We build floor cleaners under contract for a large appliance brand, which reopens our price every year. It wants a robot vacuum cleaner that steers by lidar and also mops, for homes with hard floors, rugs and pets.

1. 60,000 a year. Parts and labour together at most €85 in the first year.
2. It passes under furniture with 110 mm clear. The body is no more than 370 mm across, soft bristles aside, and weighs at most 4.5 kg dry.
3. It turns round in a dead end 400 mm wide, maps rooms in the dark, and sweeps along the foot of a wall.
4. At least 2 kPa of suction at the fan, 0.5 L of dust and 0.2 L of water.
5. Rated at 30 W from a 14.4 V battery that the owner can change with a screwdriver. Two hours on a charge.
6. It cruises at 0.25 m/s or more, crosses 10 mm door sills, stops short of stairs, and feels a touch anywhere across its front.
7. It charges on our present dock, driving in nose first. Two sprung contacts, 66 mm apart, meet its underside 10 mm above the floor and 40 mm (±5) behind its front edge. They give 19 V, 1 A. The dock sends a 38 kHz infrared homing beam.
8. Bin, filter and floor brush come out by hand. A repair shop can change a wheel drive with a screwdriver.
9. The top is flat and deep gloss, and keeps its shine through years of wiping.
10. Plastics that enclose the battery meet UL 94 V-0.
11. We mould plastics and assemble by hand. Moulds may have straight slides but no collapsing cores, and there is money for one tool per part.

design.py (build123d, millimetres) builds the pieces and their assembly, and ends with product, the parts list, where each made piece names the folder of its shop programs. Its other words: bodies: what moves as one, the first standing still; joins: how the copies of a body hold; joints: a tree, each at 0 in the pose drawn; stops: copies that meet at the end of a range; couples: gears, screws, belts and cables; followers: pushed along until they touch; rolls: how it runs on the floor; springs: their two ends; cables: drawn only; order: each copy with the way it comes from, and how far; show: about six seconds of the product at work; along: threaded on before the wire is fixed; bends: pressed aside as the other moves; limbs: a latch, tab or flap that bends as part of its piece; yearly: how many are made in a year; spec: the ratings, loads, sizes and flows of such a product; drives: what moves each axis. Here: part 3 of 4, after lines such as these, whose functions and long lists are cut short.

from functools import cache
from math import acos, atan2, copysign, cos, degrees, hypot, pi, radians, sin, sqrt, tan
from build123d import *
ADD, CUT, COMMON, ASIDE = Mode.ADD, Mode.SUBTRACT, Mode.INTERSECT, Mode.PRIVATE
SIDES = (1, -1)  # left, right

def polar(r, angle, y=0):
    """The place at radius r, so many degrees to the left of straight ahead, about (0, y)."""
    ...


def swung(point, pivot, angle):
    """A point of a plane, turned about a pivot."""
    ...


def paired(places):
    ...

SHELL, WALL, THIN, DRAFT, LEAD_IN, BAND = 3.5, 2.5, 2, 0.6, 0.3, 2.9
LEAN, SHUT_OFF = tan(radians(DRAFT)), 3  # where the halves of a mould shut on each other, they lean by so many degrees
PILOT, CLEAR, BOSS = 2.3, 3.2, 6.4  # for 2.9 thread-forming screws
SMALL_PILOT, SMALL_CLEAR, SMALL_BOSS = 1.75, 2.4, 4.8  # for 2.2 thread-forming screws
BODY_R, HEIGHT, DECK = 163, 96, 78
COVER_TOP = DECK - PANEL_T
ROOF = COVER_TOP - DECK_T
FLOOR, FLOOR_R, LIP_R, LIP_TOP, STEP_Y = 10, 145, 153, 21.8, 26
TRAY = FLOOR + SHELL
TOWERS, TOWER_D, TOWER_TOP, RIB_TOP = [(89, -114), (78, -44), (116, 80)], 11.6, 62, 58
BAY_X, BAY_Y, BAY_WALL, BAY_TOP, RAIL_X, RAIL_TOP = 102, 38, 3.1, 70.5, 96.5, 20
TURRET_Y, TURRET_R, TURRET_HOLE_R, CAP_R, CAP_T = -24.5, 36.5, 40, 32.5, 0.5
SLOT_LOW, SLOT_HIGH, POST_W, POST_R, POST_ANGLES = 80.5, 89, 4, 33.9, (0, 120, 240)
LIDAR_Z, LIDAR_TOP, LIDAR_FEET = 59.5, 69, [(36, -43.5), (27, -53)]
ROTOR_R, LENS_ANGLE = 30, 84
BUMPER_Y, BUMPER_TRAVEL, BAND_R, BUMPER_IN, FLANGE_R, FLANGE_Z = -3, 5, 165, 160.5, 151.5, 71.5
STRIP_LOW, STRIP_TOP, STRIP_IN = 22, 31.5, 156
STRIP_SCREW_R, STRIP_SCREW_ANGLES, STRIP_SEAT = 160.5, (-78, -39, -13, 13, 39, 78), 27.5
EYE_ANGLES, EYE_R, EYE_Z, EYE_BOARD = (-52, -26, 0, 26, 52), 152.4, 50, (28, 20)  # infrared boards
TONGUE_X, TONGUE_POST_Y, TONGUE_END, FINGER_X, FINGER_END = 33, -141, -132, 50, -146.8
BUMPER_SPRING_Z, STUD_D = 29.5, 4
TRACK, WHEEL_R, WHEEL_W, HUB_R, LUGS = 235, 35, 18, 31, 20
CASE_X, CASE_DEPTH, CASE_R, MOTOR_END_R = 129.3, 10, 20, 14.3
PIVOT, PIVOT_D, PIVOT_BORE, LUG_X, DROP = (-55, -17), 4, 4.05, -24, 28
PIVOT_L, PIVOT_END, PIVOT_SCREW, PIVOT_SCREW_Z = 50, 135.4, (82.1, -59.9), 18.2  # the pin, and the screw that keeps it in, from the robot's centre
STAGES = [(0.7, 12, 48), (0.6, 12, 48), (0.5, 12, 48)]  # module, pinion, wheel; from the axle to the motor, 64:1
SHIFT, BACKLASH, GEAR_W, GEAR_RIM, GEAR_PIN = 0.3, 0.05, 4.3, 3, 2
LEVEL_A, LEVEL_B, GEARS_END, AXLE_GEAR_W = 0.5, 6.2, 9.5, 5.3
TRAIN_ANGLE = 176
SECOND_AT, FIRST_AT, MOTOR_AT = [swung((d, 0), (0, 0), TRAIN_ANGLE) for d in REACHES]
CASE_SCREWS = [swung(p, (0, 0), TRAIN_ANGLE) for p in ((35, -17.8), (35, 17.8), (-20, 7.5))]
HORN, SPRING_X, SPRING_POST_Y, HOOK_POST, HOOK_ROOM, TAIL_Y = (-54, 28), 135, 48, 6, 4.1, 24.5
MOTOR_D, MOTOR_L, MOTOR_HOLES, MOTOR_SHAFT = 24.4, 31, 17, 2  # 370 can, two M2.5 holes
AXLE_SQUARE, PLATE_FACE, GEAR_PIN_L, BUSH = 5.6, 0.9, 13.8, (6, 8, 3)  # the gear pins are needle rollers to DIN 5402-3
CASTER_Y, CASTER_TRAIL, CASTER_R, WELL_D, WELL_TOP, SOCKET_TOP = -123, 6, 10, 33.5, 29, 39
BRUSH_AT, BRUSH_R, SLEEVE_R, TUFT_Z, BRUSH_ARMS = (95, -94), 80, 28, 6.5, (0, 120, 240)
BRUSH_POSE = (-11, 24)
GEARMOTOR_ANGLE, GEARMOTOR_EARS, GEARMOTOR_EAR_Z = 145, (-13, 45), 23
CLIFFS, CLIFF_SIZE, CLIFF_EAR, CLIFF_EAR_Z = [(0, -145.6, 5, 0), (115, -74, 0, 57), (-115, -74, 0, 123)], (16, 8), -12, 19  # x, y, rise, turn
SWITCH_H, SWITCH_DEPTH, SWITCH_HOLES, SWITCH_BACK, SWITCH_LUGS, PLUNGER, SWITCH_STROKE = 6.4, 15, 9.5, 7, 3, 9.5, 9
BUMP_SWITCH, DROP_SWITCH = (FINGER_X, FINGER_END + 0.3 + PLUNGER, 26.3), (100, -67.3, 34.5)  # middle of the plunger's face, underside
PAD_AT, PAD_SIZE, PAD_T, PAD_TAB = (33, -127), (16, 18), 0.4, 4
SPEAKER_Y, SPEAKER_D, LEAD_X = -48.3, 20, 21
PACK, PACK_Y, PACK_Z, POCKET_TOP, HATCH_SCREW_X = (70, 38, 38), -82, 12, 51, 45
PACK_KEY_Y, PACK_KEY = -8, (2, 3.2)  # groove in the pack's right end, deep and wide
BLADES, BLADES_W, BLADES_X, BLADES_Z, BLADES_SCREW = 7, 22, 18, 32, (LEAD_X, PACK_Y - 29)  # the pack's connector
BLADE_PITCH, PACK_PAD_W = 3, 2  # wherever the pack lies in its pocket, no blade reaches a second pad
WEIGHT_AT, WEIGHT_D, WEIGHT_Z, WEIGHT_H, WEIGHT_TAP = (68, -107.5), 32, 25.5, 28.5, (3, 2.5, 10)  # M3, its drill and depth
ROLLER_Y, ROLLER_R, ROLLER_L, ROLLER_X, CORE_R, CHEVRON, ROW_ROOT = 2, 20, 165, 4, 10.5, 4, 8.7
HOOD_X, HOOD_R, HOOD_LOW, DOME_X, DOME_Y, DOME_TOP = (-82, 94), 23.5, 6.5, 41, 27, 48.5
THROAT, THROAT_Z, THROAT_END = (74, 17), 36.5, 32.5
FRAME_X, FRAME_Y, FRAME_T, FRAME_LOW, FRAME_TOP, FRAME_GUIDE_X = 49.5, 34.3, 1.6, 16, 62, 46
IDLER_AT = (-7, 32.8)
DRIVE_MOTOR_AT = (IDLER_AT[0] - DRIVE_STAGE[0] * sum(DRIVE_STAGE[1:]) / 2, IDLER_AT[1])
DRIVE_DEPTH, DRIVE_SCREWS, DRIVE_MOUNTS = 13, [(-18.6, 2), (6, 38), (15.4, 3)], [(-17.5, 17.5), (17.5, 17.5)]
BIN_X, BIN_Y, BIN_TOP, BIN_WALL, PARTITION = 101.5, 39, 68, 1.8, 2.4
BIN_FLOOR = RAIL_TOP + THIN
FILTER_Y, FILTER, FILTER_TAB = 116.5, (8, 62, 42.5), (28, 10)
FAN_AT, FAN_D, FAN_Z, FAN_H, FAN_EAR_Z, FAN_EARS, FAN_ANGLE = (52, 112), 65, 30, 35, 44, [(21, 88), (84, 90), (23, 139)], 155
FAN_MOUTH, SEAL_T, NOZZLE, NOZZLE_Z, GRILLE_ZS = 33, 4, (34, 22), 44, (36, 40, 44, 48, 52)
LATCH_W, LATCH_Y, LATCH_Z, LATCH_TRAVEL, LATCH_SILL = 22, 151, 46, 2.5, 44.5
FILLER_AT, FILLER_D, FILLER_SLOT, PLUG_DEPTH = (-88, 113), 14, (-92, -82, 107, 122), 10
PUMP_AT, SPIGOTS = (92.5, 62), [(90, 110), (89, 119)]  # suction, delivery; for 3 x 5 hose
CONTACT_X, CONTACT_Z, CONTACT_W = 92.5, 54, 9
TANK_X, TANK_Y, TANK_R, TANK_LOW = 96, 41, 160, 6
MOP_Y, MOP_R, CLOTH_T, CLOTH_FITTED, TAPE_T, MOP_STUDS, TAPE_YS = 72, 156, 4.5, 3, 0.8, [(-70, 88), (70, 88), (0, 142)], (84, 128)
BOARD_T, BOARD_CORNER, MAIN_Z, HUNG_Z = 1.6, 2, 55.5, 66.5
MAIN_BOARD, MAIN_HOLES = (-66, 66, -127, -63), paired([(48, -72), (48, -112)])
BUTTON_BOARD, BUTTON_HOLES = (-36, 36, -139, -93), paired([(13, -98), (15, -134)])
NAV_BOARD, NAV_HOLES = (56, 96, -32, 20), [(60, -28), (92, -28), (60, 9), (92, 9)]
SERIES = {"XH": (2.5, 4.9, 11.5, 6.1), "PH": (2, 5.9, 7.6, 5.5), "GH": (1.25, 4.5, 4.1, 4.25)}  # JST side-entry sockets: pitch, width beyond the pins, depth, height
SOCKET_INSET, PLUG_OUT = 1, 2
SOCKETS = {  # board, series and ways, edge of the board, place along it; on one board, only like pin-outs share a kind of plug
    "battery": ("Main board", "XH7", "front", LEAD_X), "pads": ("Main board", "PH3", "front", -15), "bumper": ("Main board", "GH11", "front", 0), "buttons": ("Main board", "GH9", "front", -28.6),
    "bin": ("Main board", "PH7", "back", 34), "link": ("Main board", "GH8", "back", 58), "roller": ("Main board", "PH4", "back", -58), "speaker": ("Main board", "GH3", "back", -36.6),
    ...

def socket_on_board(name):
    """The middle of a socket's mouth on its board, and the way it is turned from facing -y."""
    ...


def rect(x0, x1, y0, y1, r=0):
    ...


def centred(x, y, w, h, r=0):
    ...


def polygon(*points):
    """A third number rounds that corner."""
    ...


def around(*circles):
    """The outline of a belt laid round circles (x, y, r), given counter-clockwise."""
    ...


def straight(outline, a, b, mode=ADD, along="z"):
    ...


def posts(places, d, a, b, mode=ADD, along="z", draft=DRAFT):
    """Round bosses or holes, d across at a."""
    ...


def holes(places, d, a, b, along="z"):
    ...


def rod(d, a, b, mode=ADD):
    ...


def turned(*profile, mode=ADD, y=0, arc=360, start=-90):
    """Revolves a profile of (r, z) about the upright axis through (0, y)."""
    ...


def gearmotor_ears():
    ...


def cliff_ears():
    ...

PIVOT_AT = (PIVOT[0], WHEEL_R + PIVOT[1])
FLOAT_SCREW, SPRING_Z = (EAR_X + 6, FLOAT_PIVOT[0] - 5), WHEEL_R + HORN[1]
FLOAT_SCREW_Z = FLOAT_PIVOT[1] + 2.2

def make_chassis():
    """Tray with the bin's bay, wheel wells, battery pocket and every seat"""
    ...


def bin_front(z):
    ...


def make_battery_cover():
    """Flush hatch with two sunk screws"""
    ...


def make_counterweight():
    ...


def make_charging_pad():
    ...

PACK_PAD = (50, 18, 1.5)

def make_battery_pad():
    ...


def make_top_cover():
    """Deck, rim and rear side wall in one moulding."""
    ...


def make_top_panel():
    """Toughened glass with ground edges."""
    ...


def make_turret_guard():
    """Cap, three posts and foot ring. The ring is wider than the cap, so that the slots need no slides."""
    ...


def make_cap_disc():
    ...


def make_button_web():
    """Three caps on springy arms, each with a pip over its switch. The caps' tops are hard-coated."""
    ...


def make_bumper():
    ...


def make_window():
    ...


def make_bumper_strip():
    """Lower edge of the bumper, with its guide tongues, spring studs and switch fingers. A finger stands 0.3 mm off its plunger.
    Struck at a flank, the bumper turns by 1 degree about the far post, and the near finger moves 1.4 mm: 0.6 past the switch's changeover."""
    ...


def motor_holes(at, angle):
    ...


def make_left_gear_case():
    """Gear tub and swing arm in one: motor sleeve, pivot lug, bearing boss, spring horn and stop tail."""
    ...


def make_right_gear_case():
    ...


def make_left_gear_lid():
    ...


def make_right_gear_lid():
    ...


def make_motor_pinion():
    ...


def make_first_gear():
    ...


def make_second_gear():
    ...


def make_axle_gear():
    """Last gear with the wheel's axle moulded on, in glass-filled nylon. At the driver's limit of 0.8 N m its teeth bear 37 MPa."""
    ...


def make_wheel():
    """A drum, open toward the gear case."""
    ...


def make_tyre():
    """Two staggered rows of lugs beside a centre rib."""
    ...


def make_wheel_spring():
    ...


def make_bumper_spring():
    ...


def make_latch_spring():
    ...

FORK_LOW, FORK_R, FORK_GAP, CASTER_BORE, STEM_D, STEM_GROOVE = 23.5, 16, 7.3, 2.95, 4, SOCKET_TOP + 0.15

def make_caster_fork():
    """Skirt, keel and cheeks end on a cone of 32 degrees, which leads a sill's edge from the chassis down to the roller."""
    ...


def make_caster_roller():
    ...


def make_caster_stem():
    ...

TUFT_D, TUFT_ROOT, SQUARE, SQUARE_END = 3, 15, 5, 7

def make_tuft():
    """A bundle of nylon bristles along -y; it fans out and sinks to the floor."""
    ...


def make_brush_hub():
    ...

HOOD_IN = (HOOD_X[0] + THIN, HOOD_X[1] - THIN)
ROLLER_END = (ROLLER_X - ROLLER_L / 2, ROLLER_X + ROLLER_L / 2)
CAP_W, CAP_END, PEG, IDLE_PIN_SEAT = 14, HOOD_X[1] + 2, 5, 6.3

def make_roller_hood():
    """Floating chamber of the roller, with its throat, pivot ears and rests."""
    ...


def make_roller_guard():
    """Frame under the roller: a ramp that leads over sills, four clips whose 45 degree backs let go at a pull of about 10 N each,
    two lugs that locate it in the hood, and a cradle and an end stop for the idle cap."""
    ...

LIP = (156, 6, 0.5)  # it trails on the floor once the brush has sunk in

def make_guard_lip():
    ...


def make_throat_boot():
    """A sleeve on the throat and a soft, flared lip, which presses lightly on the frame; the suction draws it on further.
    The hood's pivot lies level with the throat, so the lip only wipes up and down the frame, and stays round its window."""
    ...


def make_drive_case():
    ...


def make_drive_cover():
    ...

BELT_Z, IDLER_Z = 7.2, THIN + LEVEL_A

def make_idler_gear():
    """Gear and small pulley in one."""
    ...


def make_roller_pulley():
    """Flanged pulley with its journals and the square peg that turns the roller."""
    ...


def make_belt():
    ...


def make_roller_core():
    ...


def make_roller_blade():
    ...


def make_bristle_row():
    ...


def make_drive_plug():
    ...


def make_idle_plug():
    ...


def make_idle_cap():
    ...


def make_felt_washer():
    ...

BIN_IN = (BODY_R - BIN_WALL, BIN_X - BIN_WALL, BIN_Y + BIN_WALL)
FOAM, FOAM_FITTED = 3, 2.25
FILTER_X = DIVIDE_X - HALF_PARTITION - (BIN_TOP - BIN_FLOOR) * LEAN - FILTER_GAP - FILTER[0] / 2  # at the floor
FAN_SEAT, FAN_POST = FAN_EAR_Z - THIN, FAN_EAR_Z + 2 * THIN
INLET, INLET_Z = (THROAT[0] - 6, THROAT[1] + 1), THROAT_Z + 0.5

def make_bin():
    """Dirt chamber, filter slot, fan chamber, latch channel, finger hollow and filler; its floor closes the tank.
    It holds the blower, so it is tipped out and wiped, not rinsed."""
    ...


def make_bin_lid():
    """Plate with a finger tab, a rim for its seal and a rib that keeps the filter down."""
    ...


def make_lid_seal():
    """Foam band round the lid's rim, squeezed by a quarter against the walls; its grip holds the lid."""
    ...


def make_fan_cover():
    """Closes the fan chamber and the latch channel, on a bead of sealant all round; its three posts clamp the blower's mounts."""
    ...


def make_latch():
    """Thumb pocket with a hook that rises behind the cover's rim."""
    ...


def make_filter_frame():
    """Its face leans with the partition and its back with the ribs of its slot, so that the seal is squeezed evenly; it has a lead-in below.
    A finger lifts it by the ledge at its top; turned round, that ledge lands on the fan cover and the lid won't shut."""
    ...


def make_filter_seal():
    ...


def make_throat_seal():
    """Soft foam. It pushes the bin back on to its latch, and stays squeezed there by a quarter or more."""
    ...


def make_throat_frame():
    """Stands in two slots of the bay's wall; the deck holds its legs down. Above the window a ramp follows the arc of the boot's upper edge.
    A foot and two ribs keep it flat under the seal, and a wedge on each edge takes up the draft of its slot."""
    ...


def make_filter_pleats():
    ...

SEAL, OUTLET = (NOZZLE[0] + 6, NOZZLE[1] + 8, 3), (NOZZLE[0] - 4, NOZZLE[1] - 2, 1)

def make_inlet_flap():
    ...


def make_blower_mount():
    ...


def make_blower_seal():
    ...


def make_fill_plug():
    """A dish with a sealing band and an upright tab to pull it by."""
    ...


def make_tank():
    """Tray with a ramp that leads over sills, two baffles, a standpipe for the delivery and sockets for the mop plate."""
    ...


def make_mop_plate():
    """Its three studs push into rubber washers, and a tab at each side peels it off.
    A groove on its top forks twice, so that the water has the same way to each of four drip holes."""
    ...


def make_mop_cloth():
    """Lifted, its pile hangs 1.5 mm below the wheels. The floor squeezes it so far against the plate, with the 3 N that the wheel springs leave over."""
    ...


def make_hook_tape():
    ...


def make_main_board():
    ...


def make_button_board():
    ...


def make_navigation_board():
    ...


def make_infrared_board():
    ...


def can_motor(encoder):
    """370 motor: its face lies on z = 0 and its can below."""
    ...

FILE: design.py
def armature(encoder):
    with BuildPart() as rotor:
        rod(MOTOR_SHAFT, -MOTOR_L - (5.5 if encoder else 1.5), THIN + LEVEL_A + GEAR_W)
        rod(19, -MOTOR_L + 3.1, -5.1)
        if encoder:
            rod(14, -MOTOR_L - 5.5, -MOTOR_L - 2.5)
    return rotor.part


def make_gearmotor():
    """Side brush gearmotor; its output stands on the origin and its motor toward +x."""
    with BuildPart() as unit:
        straight(around((0, 0, 9), (26, 0, 14)), TRAY, GEARMOTOR_EAR_Z + THIN)
        straight(around((GEARMOTOR_EARS[0], 0, 3.3), (GEARMOTOR_EARS[1], 0, 3.4)), GEARMOTOR_EAR_Z, GEARMOTOR_EAR_Z + THIN)
        posts([(26, 0)], 25, GEARMOTOR_EAR_Z + THIN, 45, draft=0)
        posts([(26, 0)], 7, 45, 46.5, draft=0)
        rod(14, FLOOR + 0.5, TRAY)
        rod(10.2, FLOOR, 14, CUT)
        rod(7.3, 14, 23, CUT)
        rod(11, 17, 20, CUT)
        holes([(d, 0) for d in GEARMOTOR_EARS], CLEAR, GEARMOTOR_EAR_Z, 30)
    return unit.part


def make_gearmotor_shaft():
    with BuildPart() as shaft:
        straight(centred(0, 0, SQUARE, SQUARE), SQUARE_END, 13.5)
        rod(7.2, 13.5, 22.9)
        rod(10.6, 17.05, 19.95)
        rod(2.5, SQUARE_END, 13, CUT)
    return shaft.part


def make_lidar_base():
    with BuildPart() as base:
        straight(around((0, 0, 35), (36, 31, 15)), LIDAR_Z, LIDAR_TOP - 3)
        rod(66, LIDAR_TOP - 3, LIDAR_TOP)
        posts([(36, 31)], 14, LIDAR_TOP - 3, LIDAR_TOP + 1, draft=0)
        for x, y in paired(LIDAR_FEET):
            straight(around((x * 0.7, (y - TURRET_Y) * 0.7, 5), (x, y - TURRET_Y, 4)), LIDAR_Z, LIDAR_Z + WALL)
            holes([(x, y - TURRET_Y)], CLEAR, LIDAR_Z, LIDAR_Z + WALL)
            holes([(x, y - TURRET_Y)], 6.4, LIDAR_Z + WALL, LIDAR_TOP)
        rod(25.1, LIDAR_Z + 2, LIDAR_TOP, CUT)
        rod(32, LIDAR_Z + 2, LIDAR_Z + 5, CUT)
    return base.part


def make_lidar_rotor():
    """Drum with the imager's lens toward -y and the laser beside it."""
    with BuildPart() as rotor:
        rod(2 * ROTOR_R, LIDAR_TOP + 0.5, HEIGHT - 4.5)
        fillet(rotor.edges().sort_by(Axis.Z)[-1], 1.5)
        rod(25, LIDAR_Z + 2.1, LIDAR_TOP + 1)
        rod(31, LIDAR_Z + 2.1, LIDAR_Z + 4.9)
        for angle, d in ((0, 11), (55, 6)):
            with Locations(Rot(0, 0, angle)):
                posts([(0, 82)], d, -ROTOR_R, -ROTOR_R + 3.5, CUT, "y", 15)
                posts([(0, 82)], d / 2, -ROTOR_R + 3.5, -ROTOR_R + 2, along="y", draft=10)
    return rotor.part


def make_blower():
    """Volute with its inlet below and its nozzle toward -y."""
    ears = [swung((x - FAN_AT[0], y - FAN_AT[1]), (0, 0), -FAN_ANGLE) for x, y in FAN_EARS]
    with BuildPart() as blower:
        rod(FAN_D, FAN_Z + 1, NOZZLE_Z + 13)
        fillet(blower.edges().filter_by(GeomType.CIRCLE), 3)
        rod(36, NOZZLE_Z + 13, FAN_Z + FAN_H)
        rod(32, FAN_Z, FAN_Z + 1)
        straight(centred(0, NOZZLE_Z, NOZZLE[0] + 2, NOZZLE[1] + 3, 2), -10, -FAN_MOUTH, along="y")
        for x, y in ears:
            straight(around((0.7 * x, 0.7 * y, 6), (x, y, 5)), FAN_EAR_Z, FAN_EAR_Z + THIN)
        holes(ears, 5, FAN_EAR_Z, FAN_EAR_Z + THIN)
        rod(FAN_D - 5, FAN_Z + 3, NOZZLE_Z + 10.5, CUT)
        rod(27, FAN_Z, FAN_Z + 3, CUT)
        straight(centred(0, NOZZLE_Z, *OUTLET), -10, -FAN_MOUTH, CUT, "y")
        rod(3.06, NOZZLE_Z, FAN_Z + FAN_H - 1, CUT)
        rod(26, NOZZLE_Z + 13, FAN_Z + FAN_H - 3, CUT)
    return blower.part


def make_impeller():
    with BuildPart() as impeller:
        rod(52, FAN_Z + 3.6, FAN_Z + 4.6)
        rod(26, FAN_Z + 3.6, FAN_Z + 4.6, CUT)
        with PolarLocations(0, 9):
            straight(polygon((12, 0), (13, -0.4), (21.4, 14), (20.6, 14.6)), FAN_Z + 4.6, NOZZLE_Z + 2)
        turned((0, NOZZLE_Z - 4), (4, NOZZLE_Z - 3), (9, NOZZLE_Z + 2), (26, NOZZLE_Z + 2), (26, NOZZLE_Z + 3.2), (0, NOZZLE_Z + 3.2))
        rod(3, NOZZLE_Z, FAN_Z + FAN_H - 1.1)
        rod(25, NOZZLE_Z + 13.1, FAN_Z + FAN_H - 3.1)
    return impeller.part


def make_pump():
    with BuildPart() as pump:
        straight(centred(0, 7.5, 12, 15, 4), -19, 2, along="y")
        straight(rect(-6, 6, 2, 19, 1), 0, 15)
        straight(around((0, 17, 3), (0, 24, 2.9)), 9, 10.5)
        posts([(0, 6), (0, 14)], 3.6, 15, 20, draft=0)
        holes([(0, 24)], SMALL_CLEAR, 9, 11)
    return pump.part


def make_bin_contacts():
    """Six-way block in a notch of the bin's front wall."""
    foot, head = CONTACT_W / 2, CONTACT_W / 2 + (BIN_TOP - CONTACT_Z) * tan(radians(SHUT_OFF))
    with BuildPart() as block:
        straight(polygon((-foot, CONTACT_Z), (foot, CONTACT_Z), (head, BIN_TOP), (-head, BIN_TOP)), BIN_Y, BIN_Y + 4, along="y")
        straight(rect(-CONTACT_W / 2 - 1.5, CONTACT_W / 2 + 1.5, BIN_IN[2] + 0.15, BIN_Y + 4), CONTACT_Z, BIN_TOP)
    return block.part


def make_bay_contacts():
    """Six spring pins, pushed in by the bin's pads, in a block that straddles the bay's wall."""
    with BuildPart() as block:
        straight(rect(-CONTACT_W / 2 - 1.5, CONTACT_W / 2 + 1.5, BAY_Y - 7, BAY_Y + 0.4), CONTACT_Z, ROOF - 0.1)
        for s in SIDES:
            straight(rect(s * CONTACT_W / 2, s * CONTACT_W, BAY_Y - BAY_WALL + 0.4, BAY_Y - 0.4), CONTACT_Z, ROOF, CUT)
        posts([(x, CONTACT_Z + z) for x in (-2, 2) for z in (3, 7, 11)], 1.6, BAY_Y, BIN_Y, along="y", draft=0)
    return block.part


def make_pack_connector():
    """Seven sprung blades (three plus, thermistor, three minus) that bear on the pack's pads as it slides into its pocket."""
    face, screw_x, screw_y = PACK_Y - PACK[1] / 2, BLADES_SCREW[0] - BLADES_X, BLADES_SCREW[1]
    with BuildPart() as block:
        straight(rect(-BLADES_W / 2, BLADES_W / 2, face - 6.5, face - 1), BLADES_Z, BLADES_Z + 11)
        straight(rect(screw_x - 3, screw_x + 3, screw_y - 3, face - 6, 1), BLADES_Z, BLADES_Z + THIN)
        holes([(screw_x, screw_y)], SMALL_CLEAR, BLADES_Z, BLADES_Z + THIN)
        with GridLocations(BLADE_PITCH, 1, BLADES, 1):
            straight(polygon((face - 1, BLADES_Z + 1), (face - 0.2, BLADES_Z + 5), (face - 0.2, BLADES_Z + 6), (face - 1, BLADES_Z + 8)), -0.5, 0.5, along="x")
    return block.part


def make_vent():
    with BuildPart() as patch:
        rod(8, -0.2, 0)
    return patch.part


def make_pack():
    """Its pads face forward; a groove off the middle of one end lets it into the pocket one way only."""
    with BuildPart() as pack:
        straight(centred(0, PACK[2] / 2, *PACK[1:], 9), -PACK[0] / 2, PACK[0] / 2, along="x")
        straight(centred(-PACK[0] / 2, PACK_KEY_Y, 2 * PACK_KEY[0], PACK_KEY[1]), 0, PACK[2], CUT)
        with GridLocations(BLADE_PITCH, 1, BLADES, 1):
            straight(centred(BLADES_X, -PACK[1] / 2, PACK_PAD_W, 0.4), BLADES_Z - PACK_Z + 1, BLADES_Z - PACK_Z + 8.5)
    return pack.part


def make_switch():
    """Long-stroke switch; the plunger leaves its face on y = 0 toward -y and changes over 0.5 mm in.
    The bumper takes 5 of its 9 mm. A wheel's motor holds it 8.3 mm in, and lets it change over at 22 of the 28 mm of drop."""
    with BuildPart() as switch:
        straight(rect(-10, 10, 0, SWITCH_DEPTH, 0.8), 0, SWITCH_H)
        holes([(s * SWITCH_HOLES / 2, SWITCH_BACK) for s in SIDES], SMALL_CLEAR, 0, SWITCH_H)
        straight(centred(0, SWITCH_LUGS, 3, 0.5), SWITCH_H, SWITCH_H + 2)  # solder lugs
        holes([(0, SWITCH_H / 2)], 3.1, 0, 2, "y")
        holes([(0, SWITCH_H / 2)], 4.4, 2, 4.5 + SWITCH_STROKE, "y")
    return switch.part


def make_plunger():
    with BuildPart() as plunger:
        posts([(0, SWITCH_H / 2)], 3, -PLUNGER, 2, along="y", draft=0)
        fillet(plunger.edges().filter_by(GeomType.CIRCLE).sort_by(Axis.Y)[0], 1)
        posts([(0, SWITCH_H / 2)], 4.3, 2, 4.5, along="y", draft=0)
    return plunger.part


def make_cliff_sensor():
    with BuildPart() as sensor:
        straight(centred(0, 0, *CLIFF_SIZE, 1), FLOOR + 0.3, CLIFF_EAR_Z + THIN)
        straight(around((CLIFF_EAR, 0, 2.8), (-5, 0, 3)), CLIFF_EAR_Z, CLIFF_EAR_Z + THIN)
        holes([(CLIFF_EAR, 0)], SMALL_CLEAR, CLIFF_EAR_Z, CLIFF_EAR_Z + THIN)
        holes([(-4, 0), (4, 0)], 5, FLOOR, FLOOR + 1.3)
    return sensor.part


def socket(kind):
    """A socket with its keyed plug in it; the mouth lies on y = 0."""
    pitch, beyond, depth, high = SERIES[kind[:2]]
    half = (pitch * (int(kind[2:]) - 1) + beyond) / 2
    with BuildPart() as body:
        straight(rect(-half, half, 0, depth), 0, high)
        straight(rect(-half + 1, half - 1, -PLUG_OUT, 0), 0.6, high - 0.8)
        straight(rect(-0.8, 0.8, -PLUG_OUT, 0), 0.6, high)
    return body.part


def make_speaker():
    with BuildPart() as speaker:
        turned((0, 1.5), (SPEAKER_D / 2 - 2, 0.6), (SPEAKER_D / 2 - 1.5, 0), (SPEAKER_D / 2, 0), (SPEAKER_D / 2, 3), (7, 4), (7, 6), (0, 6))
    return speaker.part


# Standard parts


def screw(d, length, head, high, point=0.8):
    """Pan head with a cross recess; the shank points to -z."""
    with BuildPart() as part:
        turned((0, -length), (d * (0.1 if point > 0.5 else 0.38), -length), (d / 2, -length + point * d), (d / 2, 0), (head / 2, 0), (head / 2, 0.5 * high), (0.33 * head, high), (0, high))
        for size in ((d, 0.2 * d), (0.2 * d, d)):
            straight(centred(0, 0, *size), 0.4 * high, high, CUT)
    return part.part


def washer_head():
    with BuildPart() as part:
        add(screw(2.9, 6.5, 5.5, 2.6))
        rod(9, 0, 0.8)
    return part.part


def dowel(d, length):
    with BuildPart() as pin:
        rod(d, 0, length)
        chamfer(pin.edges().filter_by(GeomType.CIRCLE), d / 10)
    return pin.part


def ring(bore, outside, width):
    with BuildPart() as part:
        rod(outside, 0, width)
        rod(bore, 0, width, CUT)
    return part.part


def make_clip():
    with BuildPart() as clip:
        add(ring(3.2, 7, 0.6))
        straight(polygon((0, -1.2), (4, -1.7), (4, 1.7), (0, 1.2)), 0, 0.6, CUT)
    return clip.part


# Places


def at(x, y, z, turn=0):
    return Location((x, y, z), turn)


def facing(origin, way, x_dir=None):
    return Location(Plane(origin, x_dir, way) if x_dir else Plane(origin, z_dir=way))


def on_arm(side, place=(0, 0), x=0, turn=TRAIN_ANGLE, way=1):
    """A place in a wheel module, its z outward."""
    return facing((side * (CASE_X + x), place[0], WHEEL_R + place[1]), (side * way, 0, 0), (0, cos(radians(turn)), sin(radians(turn))))


def in_drive(place=(0, 0), depth=0, turn=180):
    """A place in the roller's drive, its z outward."""
    return facing((HOOD_X[0] - depth, ROLLER_Y + place[0], ROLLER_R + place[1]), (-1, 0, 0), (0, cos(radians(turn)), sin(radians(turn))))


def on_roller(x, way=1):
    return facing((x, ROLLER_Y, ROLLER_R), (way, 0, 0), (0, 1, 0))


def from_below(places, z):
    return [facing((x, y, z), (0, 0, -1)) for x, y in places]


def from_above(places, z):
    return [at(x, y, z) for x, y in places]


def eye_place(angle):
    return at(0, BUMPER_Y, 0, angle) * facing((0, -EYE_R, EYE_Z), (0, -1, 0), (1, 0, 0))


BRUSHES = [at(side * BRUSH_AT[0], BRUSH_AT[1], 0, pose) for side, pose in zip(SIDES, BRUSH_POSE)]
BUMP_SWITCHES = [at(side * BUMP_SWITCH[0], *BUMP_SWITCH[1:]) for side in SIDES]
DROP_SWITCHES = [at(side * DROP_SWITCH[0], *DROP_SWITCH[1:], 180) for side in SIDES]
DROP_PRESSED = PLUNGER - (MOTOR_AT[0] - MOTOR_D / 2 - DROP_SWITCH[1]) - 0.05

FAN, FILTER_PLACE = at(*FAN_AT, 0, FAN_ANGLE), facing((FILTER_X + (FILTER[0] + FILTER[2] * LEAN) / 2, FILTER_Y, BIN_FLOOR + FILTER[2] / 2), (-1, 0, LEAN), (0, 1, 0))
FLAP_PLACE = facing((0, bin_front(INLET_Z + 1.5) + BIN_WALL, INLET_Z + 1.5), (0, 1, LEAN), (1, 0, 0))
BOARD_PLACES = {
    "Main board": [at(0, 0, MAIN_Z)], "Button board": [at(0, 0, HUNG_Z - BOARD_T)],
    "Navigation board": [facing((sum(NAV_BOARD[:2]), 0, HUNG_Z), (0, 0, -1), (-1, 0, 0))], "Infrared board": [eye_place(angle) for angle in EYE_ANGLES],
}
FITTED = [(name, kind, f"{board}-{k}", place * at(*socket_on_board(name)[:2], BOARD_T, socket_on_board(name)[2]))  # every socket: name, kind, its board's copy, place
          for name, (board, kind, *_) in SOCKETS.items() for k, place in enumerate(BOARD_PLACES[board], 1)]
SOCKET_KINDS = ("XH7", "PH2", "PH3", "PH4", "PH6", "PH7", "GH2", "GH3", "GH4", "GH5", "GH8", "GH9", "GH11")
CASTER_PIN, IDLE_PIN = 20, 14

if __name__ == "__main__":
    long_screw = screw(2.9, 9.5, 5.5, 2.41)
    small_screw, small_short, small_long = [screw(2.2, length, 4.2, 1.83) for length in (9.5, 6.5, 13)]
    motor_screw, brush_screw, washer_screw = screw(2.5, 5, 5, 2.1, 0.12), screw(2.5, 6, 5, 2.1, 0.12), washer_head()
    gear_pin, wheel_pin, inner_688, outer_688 = dowel(GEAR_PIN, GEAR_PIN_L), dowel(PIVOT_D, PIVOT_L), ring(8, 10.6, 5), ring(10.8, 16, 5)
    wheel_motor, wheel_armature, pinion = can_motor(True), armature(True), make_motor_pinion()
    first_gear, second_gear, axle_gear, wheel, tyre = make_first_gear(), make_second_gear(), make_axle_gear(), make_wheel(), make_tyre()
    wheel_spring, bumper_spring, switch, plunger = make_wheel_spring(), make_bumper_spring(), make_switch(), make_plunger()
    gearmotor, gearmotor_shaft, hub, tuft = make_gearmotor(), make_gearmotor_shaft(), make_brush_hub(), make_tuft()
    pad, cliff, eye, blade, bristles = make_charging_pad(), make_cliff_sensor(), make_infrared_board(), make_roller_blade(), make_bristle_row()
    weight, weight_screw = make_counterweight(), screw(3, 8, 5.6, 2.4, 0.12)
    bush, mount, tape, sockets, home = ring(*BUSH), make_blower_mount(), make_hook_tape(), {kind: socket(kind) for kind in SOCKET_KINDS}, Location()
    assembly = Compound(children=[
        home * make_chassis(),  # Chassis-1
        home * make_top_cover(),  # Top cover-1
        at(0, 0, COVER_TOP) * make_top_panel(),  # Top panel-1
        *[place * long_screw for place in from_below(paired(TOWERS), TOWER_TOP - WALL)],  # Cover screw
        at(0, TURRET_Y, 0) * make_turret_guard(),  # Turret guard-1
        at(0, TURRET_Y, HEIGHT - CAP_T) * make_cap_disc(),  # Cap disc-1
        *[place * small_screw for place in from_below([polar(POST_R, a, TURRET_Y) for a in POST_ANGLES], ROOF)],  # Turret screw
        at(0, TURRET_Y, 0) * make_lidar_base(),  # Lidar base-1
        at(0, TURRET_Y, 0, LENS_ANGLE) * make_lidar_rotor(),  # Lidar rotor-1
        *[place * long_screw for place in from_above(paired(LIDAR_FEET), LIDAR_Z + WALL)],  # Lidar screw
        home * make_button_web(),  # Button web-1
        BOARD_PLACES["Button board"][0] * make_button_board(),  # Button board-1
        BOARD_PLACES["Navigation board"][0] * make_navigation_board(),  # Navigation board-1
        *[place * small_short for place in from_below(BUTTON_HOLES + NAV_HOLES, HUNG_Z - BOARD_T)],  # Hung board screw
        BOARD_PLACES["Main board"][0] * make_main_board(),  # Main board-1
        *[place * sockets[kind] for _, kind, _, place in FITTED if kind == "XH7"],  # Socket XH7
        *[place * sockets[kind] for _, kind, _, place in FITTED if kind == "PH2"],  # Socket PH2
        *[place * sockets[kind] for _, kind, _, place in FITTED if kind == "PH3"],  # Socket PH3
        *[place * sockets[kind] for _, kind, _, place in FITTED if kind == "PH4"],  # Socket PH4
        *[place * sockets[kind] for _, kind, _, place in FITTED if kind == "PH6"],  # Socket PH6
        *[place * sockets[kind] for _, kind, _, place in FITTED if kind == "PH7"],  # Socket PH7
        *[place * sockets[kind] for _, kind, _, place in FITTED if kind == "GH2"],  # Socket GH2
        *[place * sockets[kind] for _, kind, _, place in FITTED if kind == "GH3"],  # Socket GH3
        *[place * sockets[kind] for _, kind, _, place in FITTED if kind == "GH4"],  # Socket GH4
        *[place * sockets[kind] for _, kind, _, place in FITTED if kind == "GH5"],  # Socket GH5
        *[place * sockets[kind] for _, kind, _, place in FITTED if kind == "GH8"],  # Socket GH8
        *[place * sockets[kind] for _, kind, _, place in FITTED if kind == "GH9"],  # Socket GH9
        *[place * sockets[kind] for _, kind, _, place in FITTED if kind == "GH11"],  # Socket GH11
        *[place * long_screw for place in from_above(MAIN_HOLES, MAIN_Z + BOARD_T)],  # Main board screw
        at(0, PACK_Y, PACK_Z) * make_pack(),  # Battery-1
        at(BLADES_X, 0, 0) * make_pack_connector(),  # Battery connector-1
        at(*BLADES_SCREW, BLADES_Z + THIN) * small_screw,  # Connector screw-1
        *[place * weight for place in from_above(paired([WEIGHT_AT]), WEIGHT_Z)],  # Counterweight
        *[place * weight_screw for place in from_below(paired([WEIGHT_AT]), WEIGHT_Z - 3)],  # Counterweight screw
        at(0, PACK_Y, POCKET_TOP - PACK_PAD[2]) * make_battery_pad(),  # Battery pad-1
        at(0, PACK_Y, FLOOR) * make_battery_cover(),  # Battery cover-1
        *[place * long_screw for place in from_below(paired([(HATCH_SCREW_X, PACK_Y)]), FLOOR + 2.6)],  # Battery cover screw
        *[place * pad for place in from_above(paired([PAD_AT]), FLOOR)],  # Charging pad
        at(0, SPEAKER_Y, TRAY) * make_speaker(),  # Speaker-1
        *[at(*place) * cliff for place in CLIFFS],  # Cliff sensor
        *[at(x, y, z + THIN) * small_short for x, y, z in cliff_ears()],  # Cliff screw
        *[place * switch for place in BUMP_SWITCHES + DROP_SWITCHES],  # Switch
        *[place * plunger for place in BUMP_SWITCHES + [p * at(0, DROP_PRESSED, 0) for p in DROP_SWITCHES]],  # Switch plunger
        *[place * at(side * SWITCH_HOLES / 2, SWITCH_BACK, SWITCH_H) * small_long for place in BUMP_SWITCHES + DROP_SWITCHES for side in SIDES],  # Switch screw
        at(CONTACT_X, 0, 0) * make_bay_contacts(),  # Bay contacts-1
        home * make_bumper(),  # Bumper-1
        home * make_window(),  # Window-1
        home * make_bumper_strip(),  # Bumper strip-1
        *[place * eye for place in BOARD_PLACES["Infrared board"]],  # Infrared board
        *[place * small_screw for place in from_below([polar(STRIP_SCREW_R, a, BUMPER_Y) for a in STRIP_SCREW_ANGLES], STRIP_SEAT)],  # Strip screw
        *[place * washer_screw for place in from_above(paired([(TONGUE_X, TONGUE_POST_Y)]), STRIP_LOW + WALL + 0.3)],  # Tongue screw
        *[facing((side * TONGUE_X, TONGUE_END, BUMPER_SPRING_Z), (0, 1, 0)) * bumper_spring for side in SIDES],  # Bumper spring
        at(CASE_X, 0, WHEEL_R) * make_left_gear_case(),  # Left gear case-1
        at(-CASE_X, 0, WHEEL_R) * make_right_gear_case(),  # Right gear case-1
        at(CASE_X + CASE_DEPTH, 0, WHEEL_R) * make_left_gear_lid(),  # Left gear lid-1
        at(-CASE_X - CASE_DEPTH, 0, WHEEL_R) * make_right_gear_lid(),  # Right gear lid-1
        *[on_arm(side, place, CASE_DEPTH + THIN) * small_screw for side in SIDES for place in CASE_SCREWS],  # Gear lid screw
        *[on_arm(side, MOTOR_AT, -THIN, TRAIN_ANGLE + 90 - 90 * side) * wheel_motor for side in SIDES],  # Wheel motor
        *[on_arm(side, MOTOR_AT, -THIN) * wheel_armature for side in SIDES],  # Wheel armature
        *[on_arm(side, place) * motor_screw for side in SIDES for place in motor_holes(MOTOR_AT, TRAIN_ANGLE)],  # Wheel motor screw
        *[*[on_arm(side, MOTOR_AT, LEVEL_A) * pinion for side in SIDES], in_drive(DRIVE_MOTOR_AT, IDLER_Z) * pinion],  # Motor pinion
        *[*[on_arm(side, place, -3) * gear_pin for side in SIDES for place in (FIRST_AT, SECOND_AT)], in_drive(IDLER_AT, 1) * gear_pin],  # Gear pin
        *[*[on_arm(side, x=CASE_DEPTH - 0.3) * bush for side in SIDES], in_drive(depth=DRIVE_DEPTH - 0.3) * bush],  # Bush
        *[on_arm(side, FIRST_AT) * first_gear for side in SIDES],  # First gear
        *[on_arm(side, SECOND_AT) * second_gear for side in SIDES],  # Second gear
        *[on_arm(side) * axle_gear for side in SIDES],  # Axle gear
        *[*[on_arm(side, x=-5) * inner_688 for side in SIDES], in_drive(depth=1) * inner_688],  # Bearing inner
        *[*[on_arm(side, x=-5) * outer_688 for side in SIDES], in_drive(depth=1) * outer_688],  # Bearing outer
        *[on_arm(side) * wheel for side in SIDES],  # Wheel
        *[on_arm(side) * tyre for side in SIDES],  # Tyre
        *[on_arm(side, x=-15.5, way=-1) * long_screw for side in SIDES],  # Wheel screw
        *[on_arm(side, PIVOT, PIVOT_END - PIVOT_L - CASE_X) * wheel_pin for side in SIDES],  # Pivot pin
        *[place * washer_screw for place in from_above(paired([PIVOT_SCREW]), PIVOT_SCREW_Z)],  # Pivot screw
        *[facing((side * SPRING_X, HORN[0] + HOOK_POST / 2, SPRING_Z), (0, 1, 0)) * wheel_spring for side in SIDES],  # Wheel spring
        *[on_arm(side, HORN, SPRING_X - CASE_X + HOOK_ROOM) * washer_screw for side in SIDES],  # Horn screw
        *[place * washer_screw for place in from_above(paired([(SPRING_X, SPRING_POST_Y)]), SPRING_Z + HOOK_ROOM)],  # Spring post screw
        at(0, CASTER_Y, 0) * make_caster_fork(),  # Caster fork-1
        at(0, CASTER_Y, FORK_LOW) * make_caster_stem(),  # Caster stem-1
        at(0, CASTER_Y, STEM_GROOVE + 0.02) * make_clip(),  # Caster clip-1
        facing((-CASTER_PIN / 2, CASTER_Y + CASTER_TRAIL, CASTER_R), (1, 0, 0)) * dowel(3, CASTER_PIN),  # Caster pin-1
        facing((0, CASTER_Y + CASTER_TRAIL, CASTER_R), (1, 0, 0)) * make_caster_roller(),  # Caster roller-1
        *[at(side * BRUSH_AT[0], BRUSH_AT[1], 0, GEARMOTOR_ANGLE if side > 0 else 180 - GEARMOTOR_ANGLE) * gearmotor for side in SIDES],  # Brush gearmotor
        *[place * gearmotor_shaft for place in BRUSHES],  # Brush shaft
        *[place * long_screw for place in from_above(paired(gearmotor_ears()), GEARMOTOR_EAR_Z + THIN)],  # Gearmotor screw
        *[place * hub for place in BRUSHES],  # Brush hub
        *[place * Rot(0, 0, angle) * tuft for place in BRUSHES for angle in BRUSH_ARMS],  # Brush tuft
        *[place * brush_screw for place in from_below(paired([BRUSH_AT]), 5.5)],  # Brush screw
        home * make_roller_hood(),  # Roller hood-1
        home * make_roller_guard(),  # Roller guard-1
        facing((ROLLER_X - 1, ROLLER_Y + 18, HOOD_LOW - LIP[1] / 2), (0, -1, 0), (1, 0, 0)) * make_guard_lip(),  # Guard lip-1
        facing((0, FRAME_Y, THROAT_Z), (0, 1, 0), (1, 0, 0)) * make_throat_boot(),  # Throat boot-1
        facing((0, FRAME_Y, 0), (0, -1, 0), (1, 0, 0)) * make_throat_frame(),  # Throat frame-1
        facing((0, FRAME_Y + FRAME_T, INLET_Z), (0, 1, 0), (1, 0, 0)) * make_throat_seal(),  # Throat seal-1
        *[place * washer_screw for place in from_above(paired([FLOAT_SCREW]), FLOAT_SCREW_Z)],  # Hood screw
        at(HOOD_X[0], ROLLER_Y, ROLLER_R) * make_drive_case(),  # Drive case-1
        at(HOOD_X[0] - DRIVE_DEPTH, ROLLER_Y, ROLLER_R) * make_drive_cover(),  # Drive cover-1
        *[in_drive(place, THIN) * small_screw for place in DRIVE_MOUNTS],  # Drive case screw
        *[in_drive(place, DRIVE_DEPTH + THIN) * small_screw for place in DRIVE_SCREWS],  # Drive cover screw
        in_drive(DRIVE_MOTOR_AT) * can_motor(False),  # Roller motor-1
        in_drive(DRIVE_MOTOR_AT) * armature(False),  # Roller armature-1
        *[in_drive(place, THIN) * motor_screw for place in motor_holes(DRIVE_MOTOR_AT, 0)],  # Roller motor screw
        in_drive(IDLER_AT) * make_idler_gear(),  # Idler gear-1
        in_drive() * make_roller_pulley(),  # Roller pulley-1
        at(HOOD_X[0], ROLLER_Y, ROLLER_R) * make_belt(),  # Belt-1
        on_roller(HOOD_IN[0]) * make_felt_washer(),  # Felt washer-1
        at(ROLLER_X, ROLLER_Y, ROLLER_R) * make_roller_core(),  # Roller core-1
        *[at(ROLLER_X, ROLLER_Y, ROLLER_R) * Rot(angle, 0, 0) * blade for angle in (0, 180)],  # Roller blade
        *[at(ROLLER_X, ROLLER_Y, ROLLER_R) * Rot(angle, 0, 0) * bristles for angle in (90, 270)],  # Bristle row
        on_roller(ROLLER_END[0]) * make_drive_plug(),  # Drive plug-1
        on_roller(ROLLER_END[1], -1) * make_idle_plug(),  # Idle plug-1
        on_roller(ROLLER_END[1] - IDLE_PIN_SEAT) * dowel(3, IDLE_PIN),  # Idle pin-1
        on_roller(ROLLER_END[1] + 0.7) * ring(3, 5.2, 4),  # Idle bearing inner-1
        on_roller(ROLLER_END[1] + 0.7) * ring(5.4, 10, 4),  # Idle bearing outer-1
        on_roller(ROLLER_END[1] + 0.7) * make_idle_cap(),  # Idle cap-1
        home * make_bin(),  # Bin-1
        at(0, 0, BIN_TOP) * make_bin_lid(),  # Bin lid-1
        at(0, 0, BIN_TOP - FOAM) * make_lid_seal(),  # Lid seal-1
        home * make_fan_cover(),  # Fan cover-1
        *[place * small_screw for place in from_above(FAN_EARS, FAN_POST + 1.5)],  # Fan cover screw
        FAN * make_blower(),  # Blower-1
        FAN * make_impeller(),  # Impeller-1
        FAN * facing((0, -FAN_MOUTH, NOZZLE_Z), (0, -1, 0), (1, 0, 0)) * make_blower_seal(),  # Blower seal-1
        *[place * mount for z in (FAN_SEAT, FAN_EAR_Z + THIN) for place in from_above(FAN_EARS, z)],  # Blower mount
        FILTER_PLACE * make_filter_frame(),  # Filter frame-1
        FILTER_PLACE * make_filter_pleats(),  # Filter pleats-1
        FILTER_PLACE * at(0, 0, -FOAM) * make_filter_seal(),  # Filter seal-1
        FLAP_PLACE * make_inlet_flap(),  # Inlet flap-1
        at(0, 0, LATCH_Z) * make_latch(),  # Latch-1
        at(0, LATCH_Y + 4.5, BIN_FLOOR) * make_latch_spring(),  # Latch spring-1
        at(CONTACT_X, 0, 0) * make_bin_contacts(),  # Bin contacts-1
        at(*PUMP_AT, BIN_FLOOR) * make_pump(),  # Pump-1
        at(PUMP_AT[0], PUMP_AT[1] + 24, BIN_FLOOR + 10.5) * small_screw,  # Pump screw-1
        at(0, 0, BIN_TOP) * make_fill_plug(),  # Fill plug-1
        at(*FILLER_AT, BIN_TOP - PLUG_DEPTH) * make_vent(),  # Tank vent-1
        home * make_tank(),  # Tank-1
        *[place * mount for place in from_above(MOP_STUDS, TANK_LOW)],  # Stud washer
        home * make_mop_plate(),  # Mop plate-1
        *[at(0, y, CLOTH_FITTED) * tape for y in TAPE_YS],  # Hook tape
        home * make_mop_cloth(),  # Mop cloth-1
    ])


def copies(name, first, last=0):
    """Copies 1 to first, or first to last."""
    return [f"{name}-{k}" for k in (range(first, last + 1) if last else range(1, first + 1))]


def made(material, finish, **more):
    return {"material": material, "finish": finish, **more}


def unit(name, finish, grams, **more):
    return {"bought": name, "finish": finish, "grams": grams, **more}


def tapped(d, pitch, start, end):
    return {"male": False, "d": d, "pitch": pitch, "from": start, "to": end}


def put(names, way=None, travel=0, **more):
    step = {"put": [names] if isinstance(names, str) else names, **more}
    return {**step, "from": way, "travel": travel} if way else step


def hinge(name, on, place, axis, moves=None, **more):
    return {"name": name, "type": "hinge", "on": on, "moves": moves or name, "at": list(place), "axis": axis, **more}


def slide(name, on, place, axis, span, **more):
    return {**hinge(name, on, place, axis, range=span, **more), "type": "slide"}


UP, DOWN, LEFT, RIGHT, BACK, FRONT = [0, 0, 1], [0, 0, -1], [1, 0, 0], [-1, 0, 0], [0, 1, 0], [0, -1, 0]
HANDS = [(1, 1, "left"), (2, -1, "right")]  # copy, side, word
BLACK, GLOSS, GREY, WHITE, SMOKE = "#1b1b1c plastic", "#0b0b0c plastic", "#4a4b4e plastic", "#ebe8df plastic", "#2d3036 plastic"
HOUSING, POM = "PC-ABS V0", "acetal (POM)"
WHEEL_MOTOR, ROLLER_MOTOR = "DC motor 370, 12 V 4 W 5200 rpm, knurled shaft, with Hall encoder", "DC motor 370, 12 V 9 W 8200 rpm, knurled shaft"
GEARMOTOR, LIDAR = "geared DC motor 12 V 1 W 150 rpm", "lidar scanner with its motor, 5 V 2 W, 360 degrees, 6 m"
BLOWER, SWITCH = "brushless motor with blower fan, 14.4 V 15 W 22000 rpm 2.5 kPa", "push switch 30 V 0.1 A, long stroke: 0.5 mm to change over, 9 mm in all"
MOTOR_THREADS = [tapped(2.5, 0.45, [0, side * MOTOR_HOLES / 2, 0], [0, side * MOTOR_HOLES / 2, -4]) for side in SIDES]
WASHER_SCREW = unit("washer-head tapping screw 2.9 x 6.5", "zinc steel", 0.9, threads=[{"male": True, "d": 2.9, "pitch": -1.3, "from": [0, 0, 0], "to": [0, 0, -6.5]}])

MADE = {
    "Chassis": made(HOUSING, BLACK), "Top cover": made(HOUSING, "#29292b plastic"), "Turret guard": made(HOUSING, GREY),
    "Cap disc": made("aluminium 5052-H32", "#5d5e61 anodised aluminium"), "Button web": made("PC", GLOSS),
    "Bumper": made(HOUSING, "#29292b plastic"), "Bumper strip": made(HOUSING, "#222224 plastic"), "Window": made("PC", "#030304 plastic"),
    "Battery cover": made(HOUSING, BLACK), "Battery pad": made("foam", "black foam"), "Charging pad": made("brass C260", "nickel", set=True),
    **{name: made("FR4", "blue") for name in ("Main board", "Navigation board", "Button board", "Infrared board")},
    **{name: made("spring steel", "steel") for name in ("Wheel spring", "Bumper spring", "Latch spring")},
    **{name: made("PA6-GF30", BLACK) for name in ("Left gear case", "Right gear case", "Left gear lid", "Right gear lid", "Drive case", "Drive cover", "Axle gear")},
    **{name: made("ABS", BLACK) for name in ("Wheel", "Roller hood", "Roller guard", "Throat frame")},
    **{name: made(POM, WHITE) for name in ("Motor pinion", "Second gear", "Roller pulley")},
    **{name: made("PA6", WHITE) for name in ("First gear", "Idler gear")},
    "Tyre": made("TPE", "#3a3a3c rubber"), "Caster fork": made(POM, BLACK), "Caster roller": made("PA6", WHITE), "Caster stem": made("cold-heading steel C10C", "zinc steel"),
    "Brush hub": made("TPU", BLACK), "Roller blade": made("rubber NR", "#55575a rubber"), "Guard lip": made("rubber NR", "black rubber"),
    **{name: made("ABS", GREY) for name in ("Roller core", "Drive plug", "Idle plug", "Idle cap", "Mop plate", "Filter frame")},
    "Throat boot": made("rubber EPDM", "black rubber"), "Felt washer": made("felt", "grey felt"),
    **{name: made("PC", SMOKE) for name in ("Bin", "Bin lid", "Fan cover", "Tank")},
    **{name: made("foam", "black foam") for name in ("Blower seal", "Throat seal", "Lid seal", "Filter seal")},
    **{name: made("rubber EPDM", "black rubber", folder="blower_mount") for name in ("Blower mount", "Stud washer")},
    "Latch": made(POM, GREY), "Counterweight": made("mild steel S235", "zinc steel"),
    "Inlet flap": made("rubber NR", "black rubber"), "Fill plug": made("rubber EPDM", "#2f9be0 rubber"), "Mop cloth": made("fabric", "#b9bcc0 fabric"),
}
STANDARD = {
    "TAPPING 2.9x9.5": ["Cover screw", "Lidar screw", "Main board screw", "Battery cover screw", "Wheel screw", "Gearmotor screw"],
    "TAPPING 2.2x9.5": ["Turret screw", "Strip screw", "Gear lid screw", "Drive case screw", "Drive cover screw", "Fan cover screw", "Pump screw", "Connector screw"],
    "TAPPING 2.2x6.5": ["Hung board screw", "Cliff screw"],
    "TAPPING 2.2x13": ["Switch screw"],
    "ISO7045 M2.5x5 with locking patch": ["Wheel motor screw", "Roller motor screw"],
    "ISO7045 M2.5x6 with locking patch": ["Brush screw"],
    "ISO7045 M3x8 with locking patch": ["Counterweight screw"],
    "ISO2338 4x50": ["Pivot pin"],
    "DIN6799 3.2": ["Caster clip"], "BEARING 688": ["Bearing inner", "Bearing outer"], "BEARING 623": ["Idle bearing inner", "Idle bearing outer"],
}
UNITS = {
    "Top panel": {"bought": "toughened glass 4 mm, cut and ground to size", "material": "glass", "finish": "#101011 paint"},
    **{name: WASHER_SCREW for name in ("Tongue screw", "Horn screw", "Spring post screw", "Hood screw", "Pivot screw")},
    "Wheel motor": unit(WHEEL_MOTOR, "zinc steel", 42, threads=MOTOR_THREADS), "Wheel armature": unit(WHEEL_MOTOR, "dark grey steel", 20),
    "Roller motor": unit(ROLLER_MOTOR, "zinc steel", 41, threads=MOTOR_THREADS), "Roller armature": unit(ROLLER_MOTOR, "steel", 18),
    "Brush gearmotor": unit(GEARMOTOR, WHITE, 54), "Brush shaft": unit(GEARMOTOR, "steel", 4, threads=[tapped(2.5, 0.45, [0, 0, SQUARE_END], [0, 0, 13])]),
    "Lidar base": unit(LIDAR, BLACK, 115), "Lidar rotor": unit(LIDAR, GLOSS, 70),
    "Blower": unit(BLOWER, BLACK, 160), "Impeller": unit(BLOWER, GREY, 40),
    **{f"Socket {kind}": unit(f"JST {kind[:2]} side-entry socket with its plug, {kind[2:]} way", WHITE, grams) for kind, grams in zip(SOCKET_KINDS, (1.8, 0.5, 0.7, 0.85, 1.2, 1.4, 0.2, 0.25, 0.3, 0.35, 0.5, 0.55, 0.65))},
    **{name: {"bought": f"knurled pin {size}", "material": "stainless steel 303", "finish": "stainless steel"} for name, size in (("Caster pin", "3 x 20"), ("Idle pin", "3 x 14"))},
    "Gear pin": {"bought": f"needle roller {GEAR_PIN} x {GEAR_PIN_L}, DIN 5402-3", "material": "bearing steel 100Cr6", "finish": "steel"},
    "Tank vent": unit("self-adhesive ePTFE vent membrane, 8 mm", WHITE, 0.02),
    "Battery connector": unit("spring blade battery connector, 7 way, 3 mm pitch, 3 A a blade, 2 mm stroke", BLACK, 1.5),
    "Bush": {"bought": "sintered bronze bush 6 x 8 x 3", "material": "sintered bronze", "finish": "bronze"},
    "Pump": unit("diaphragm water pump 12 V 0.6 W", WHITE, 20),
    "Battery": unit("lithium-ion battery pack 4S 18650, 14.4 V 3000 mAh, with protection board, thermistor and contact pads", "#2f9e4a plastic", 220),
    "Switch": unit(SWITCH, BLACK, 2), "Switch plunger": unit(SWITCH, "red plastic", 0.2),
    "Cliff sensor": unit("infrared cliff sensor 3.3 V", SMOKE, 3), "Speaker": unit("speaker 8 ohm 1 W, 20 mm", "zinc steel", 5),
    "Bay contacts": unit("spring contact block, 6 way, 2 A", BLACK, 3), "Bin contacts": unit("contact pad block, 6 way, 2 A", BLACK, 2),
    "Belt": unit("toothed belt 2GT 114 x 4", "black rubber", 0.6, material="rubber"),
    "Brush tuft": unit("nylon bristle bundle", "#77787a plastic", 0.4, material="PA6", flexible=True),
    "Bristle row": unit("nylon bristle strip", BLACK, 3, material="PA6"),
    "Filter pleats": unit("pleated filter paper", "white paper", 4), "Hook tape": unit("hook and loop tape 16 mm", "black fabric", 1, material="fabric"),
}


def wheel_module(n, side, word):
    """Bodies, joints, gear pairs, joins and steps of one wheel module."""
    out, inward, hand = [side, 0, 0], [-side, 0, 0], word.capitalize()
    case, lid, arm = f"{hand} gear case-1", f"{hand} gear lid-1", f"{word} arm"
    motor, rotor, pinion, first, second, axle, wheel, tyre, inner, outer, bush = [f"{name}-{n}" for name in (
        "Wheel motor", "Wheel armature", "Motor pinion", "First gear", "Second gear", "Axle gear", "Wheel", "Tyre", "Bearing inner", "Bearing outer", "Bush")]
    pins, motor_screws, lid_screws = copies("Gear pin", 2 * n - 1, 2 * n), copies("Wheel motor screw", 2 * n - 1, 2 * n), copies("Gear lid screw", 3 * n - 2, 3 * n)
    turning = [(f"{word} wheel", (0, 0), axle), (f"{word} second gear", SECOND_AT, second), (f"{word} first gear", FIRST_AT, first), (f"{word} motor", MOTOR_AT, pinion)]
    return {
        "bodies": {arm: [case, lid, motor, outer, bush, f"Horn screw-{n}", *pins, *motor_screws, *lid_screws], f"{word} wheel": [axle, wheel, tyre, inner, f"Wheel screw-{n}"],
                   f"{word} second gear": [second], f"{word} first gear": [first], f"{word} motor": [rotor, pinion]},
        "joints": [hinge(arm, "frame", (side * (CASE_X + LUG_X / 2), *PIVOT_AT), RIGHT, range=[0, DROP], holds_by="load", lifted=True),
                   *[hinge(name, arm, (side * (CASE_X + 3), y, WHEEL_R + z), LEFT) for name, (y, z), _ in turning]],
        "couples": [{"follows": b[0], "drive": a[0], "ratio": -teeth / few, "between": [b[2], a[2]]} for a, b, (_, few, teeth) in zip(turning, turning[1:], STAGES)],
        "stops": [{"joint": arm, "at": 0, "between": [case, "Top cover-1"]}, {"joint": arm, "at": DROP, "between": [case, "Chassis-1"]}],
        "joins": [[tyre, wheel, "overmould"], *[[a, b, "press"] for a, b in ((pinion, rotor), (outer, case), (inner, axle), (bush, lid))]],
        "springs": [{"copy": f"Wheel spring-{n}", "from": [arm, [side * SPRING_X, HORN[0] + HOOK_POST / 2, SPRING_Z]], "to": ["frame", [side * SPRING_X, SPRING_POST_Y - HOOK_POST / 2, SPRING_Z]]}],
        "drives": [{"joint": f"{word} wheel", "by": [motor, rotor], "rated": 0.25, "peak": 0.8, "speed": 492}],
        "order": [{"group": f"{word} tyre", "steps": [put(wheel), put(tyre, inward, 25)]},  # the tyre is moulded on, not pushed on
                  {"group": f"{word} lid", "steps": [put(lid), put(bush, inward, 10)]},
                  {"group": f"{word} module", "steps": [
                      put(case), put([inner, outer], out, 20), put(pins, out, 20), put([motor, rotor], inward, 30), put(motor_screws, out, 20), put(pinion, out, 15),
                      put(axle, out, 30), put(first, out, 15), put(second, out, 15), put(f"@{word} lid", out, 10), put(lid_screws, out, 15),
                      put(f"@{word} tyre", inward, 45), put(f"Wheel screw-{n}", inward, 20)]}],
    }


MODULES = [wheel_module(*hand) for hand in HANDS]


def both(key):
    return [item for module in MODULES for item in module[key]]


def tufts(n):
    return copies("Brush tuft", 3 * n - 2, 3 * n)


def radial(angle):
    return [*polar(1, angle), 0]


CORES, PACK_D, POWER_D, SIGNAL_D = ("red", "black", "white", "yellow", "blue", "green", "orange", "grey"), 1.4, 1.2, 0.8  # AWG 22, 24 and 28


def sockets_on(*boards):
    """The copies of the sockets that are soldered to these boards."""
    return [f"Socket {kind}-{k}" for kind in SOCKET_KINDS for k, board in enumerate([b for _, of, b, _ in FITTED if of == kind], 1) if board in boards]


def plug(name, *outs, copy=0):
    """Places straight out from the back of a plug."""
    kind, place = [(kind, place) for of, kind, _, place in FITTED if of == name][copy]
    return [(place * at(0, -PLUG_OUT - out, SERIES[kind[:2]][3] / 2)).position for out in (0, *outs)]

def loom(cores, d, *runs, colours=CORES):
    """A bundle of cores along runs of corners (body, places); every corner is rounded to more than three diameters."""
    corners = [(body, Vector(place)) for body, places in runs for place in places]
    ways = [(b - a).normalized() for (_, a), (_, b) in zip(corners, corners[1:])]
    spread = d / 2 / sin(pi / cores) if cores > 1 else 0
    leads = []
    for k in range(cores):
        aside = Plane((0, 0, 0), z_dir=ways[0]).y_dir.rotate(Axis((0, 0, 0), ways[0]), 360 * k / cores) * spread
        through = [(corners[0][0], corners[0][1] + aside, ways[0])]
        for (body, corner), before, after in zip(corners[1:], ways, ways[1:]):
            bend = before.get_angle(after)
            reach = (3.3 * d + spread) * tan(radians(bend) / 2)
            through.append((body, corner - before * reach + aside, before))
            aside = aside.rotate(Axis((0, 0, 0), before.cross(after)), bend)
            through.append((body, corner + after * reach + aside, after))
        through.append((corners[-1][0], corners[-1][1] + aside, ways[-1]))
        leads.append({"d": d, "finish": f"{colours[k]} plastic", "through": [[body, [round(v, 2) for v in place], [round(v, 3) for v in way]] for body, place, way in through]})
    return leads


def side_looms(side, word):
    """Wheel, side brush, two switches, cliff sensor and charging pad of one side."""
    here = lambda *places: [(side * x, y, z) for x, y, z in places]
    encoder, motor = (CASE_X - THIN - MOTOR_L - 4, MOTOR_AT[0] + 0.8), swung((BRUSH_AT[0] + 17, BRUSH_AT[1]), BRUSH_AT, GEARMOTOR_ANGLE)
    drop, bump, tab = (DROP_SWITCH[0], DROP_SWITCH[1] - SWITCH_LUGS), (BUMP_SWITCH[0], BUMP_SWITCH[1] + SWITCH_LUGS), (PAD_AT[0], PAD_AT[1] + 8)
    flank, pad = CLIFFS[1][:2], [place + Vector(side, 0, 0) for place in plug("pads", 6)]
    return [
        *loom(6, POWER_D, ("frame", plug(f"{word} wheel", 38) + here((105, -62, 60))), (f"{word} arm", here((*encoder, 59.5), (*encoder, 50.8)))),
        *loom(2, POWER_D, ("frame", plug(f"{word} brush", 14) + here((*motor, 55), (*motor, 45)))),
        *loom(2, SIGNAL_D, ("frame", plug(f"{word} drop", 18) + here((*drop, 50), (*drop, DROP_SWITCH[2] + SWITCH_H + 2)))),
        *loom(2, SIGNAL_D, ("frame", plug(f"{word} bump", 6) + here((*bump, BUMP_SWITCH[2] + SWITCH_H + 2)))),
        *loom(4, SIGNAL_D, ("frame", plug(f"{word} side cliff", 4) + here((78, -109, 56), (88, -100, 56), (100, -91, 40), (112, -84, 31), (*flank, 29), (*flank, CLIFF_EAR_Z + THIN)))),
        *loom(1, POWER_D, ("frame", pad + [pad[1] - Vector(0, 0, 24)] + here((26, -127, 36), (26, -118, 36), (26, -118, 21), (*tab, 18), (*tab, TRAY + PAD_T))), colours=CORES[side < 0:]),
    ]


def eye_loom(k, angle):
    """From the bumper's socket in a service loop under the main board, then along the bumper to one infrared board. It is plugged in with the bumper 60 mm ahead of its place.
    The five boards' supply and emitter cores are spliced into three ahead of the plug, and each side's two beam cores into one"""
    x, low = angle / 11, 35.4 - abs(angle) / 22
    arc = [(*polar(EYE_R + 3, copysign(a, angle), BUMPER_Y), low) for a in range(5, abs(angle) - 2, 5)]
    end = plug("eye", EYE_Z - EYE_BOARD[1] / 2 + SOCKET_INSET - PLUG_OUT - low, copy=k)[::-1]
    return loom(5, SIGNAL_D, ("frame", [place + Vector(x, 0, 0) for place in plug("bumper", 12)] + [(x, -140, 52), (x, -110, 52), (x, -110, 45), (x, -137, 45)]), ("bumper", [(x, -140, low)] + arc + end))


def hose(nipple, spigot, top):
    """Silicone hose 3 x 5 between the pump and a spigot."""
    place = (PUMP_AT[0], PUMP_AT[1] + nipple)
    return loom(1, 5, ("bin", [(*place, BIN_FLOOR + 20), (*place, top), (*spigot, top), (*spigot, BIN_FLOOR + 7)]), colours=["clear"])


EYES = copies("Infrared board", len(EYE_ANGLES))
BOARD_COPIES = ["Main board-1", "Button board-1", "Navigation board-1", *EYES]
ROWS = [("Roller blade-1", UP), ("Roller blade-2", DOWN), ("Bristle row-1", FRONT), ("Bristle row-2", BACK)]
ROLLER_AXIS, MOTOR_TAB = (ROLLER_Y, ROLLER_R), (HOOD_X[0] + MOTOR_L + 2.5, ROLLER_Y + DRIVE_MOTOR_AT[0] - 1, ROLLER_R + DRIVE_MOTOR_AT[1] + 9)
SWITCH_NAMES = ["left bump switch", "right bump switch", "left drop switch", "right drop switch"]

product = {
    "name": "Robot vacuum and mop with lidar",
    "yearly": 60000,
    "pieces": {
        **{name: {"folder": name.lower().replace(" ", "_"), **piece} for name, piece in MADE.items()},
        **{name: {"bought": part} for part, names in STANDARD.items() for name in names},
        **UNITS,
    },
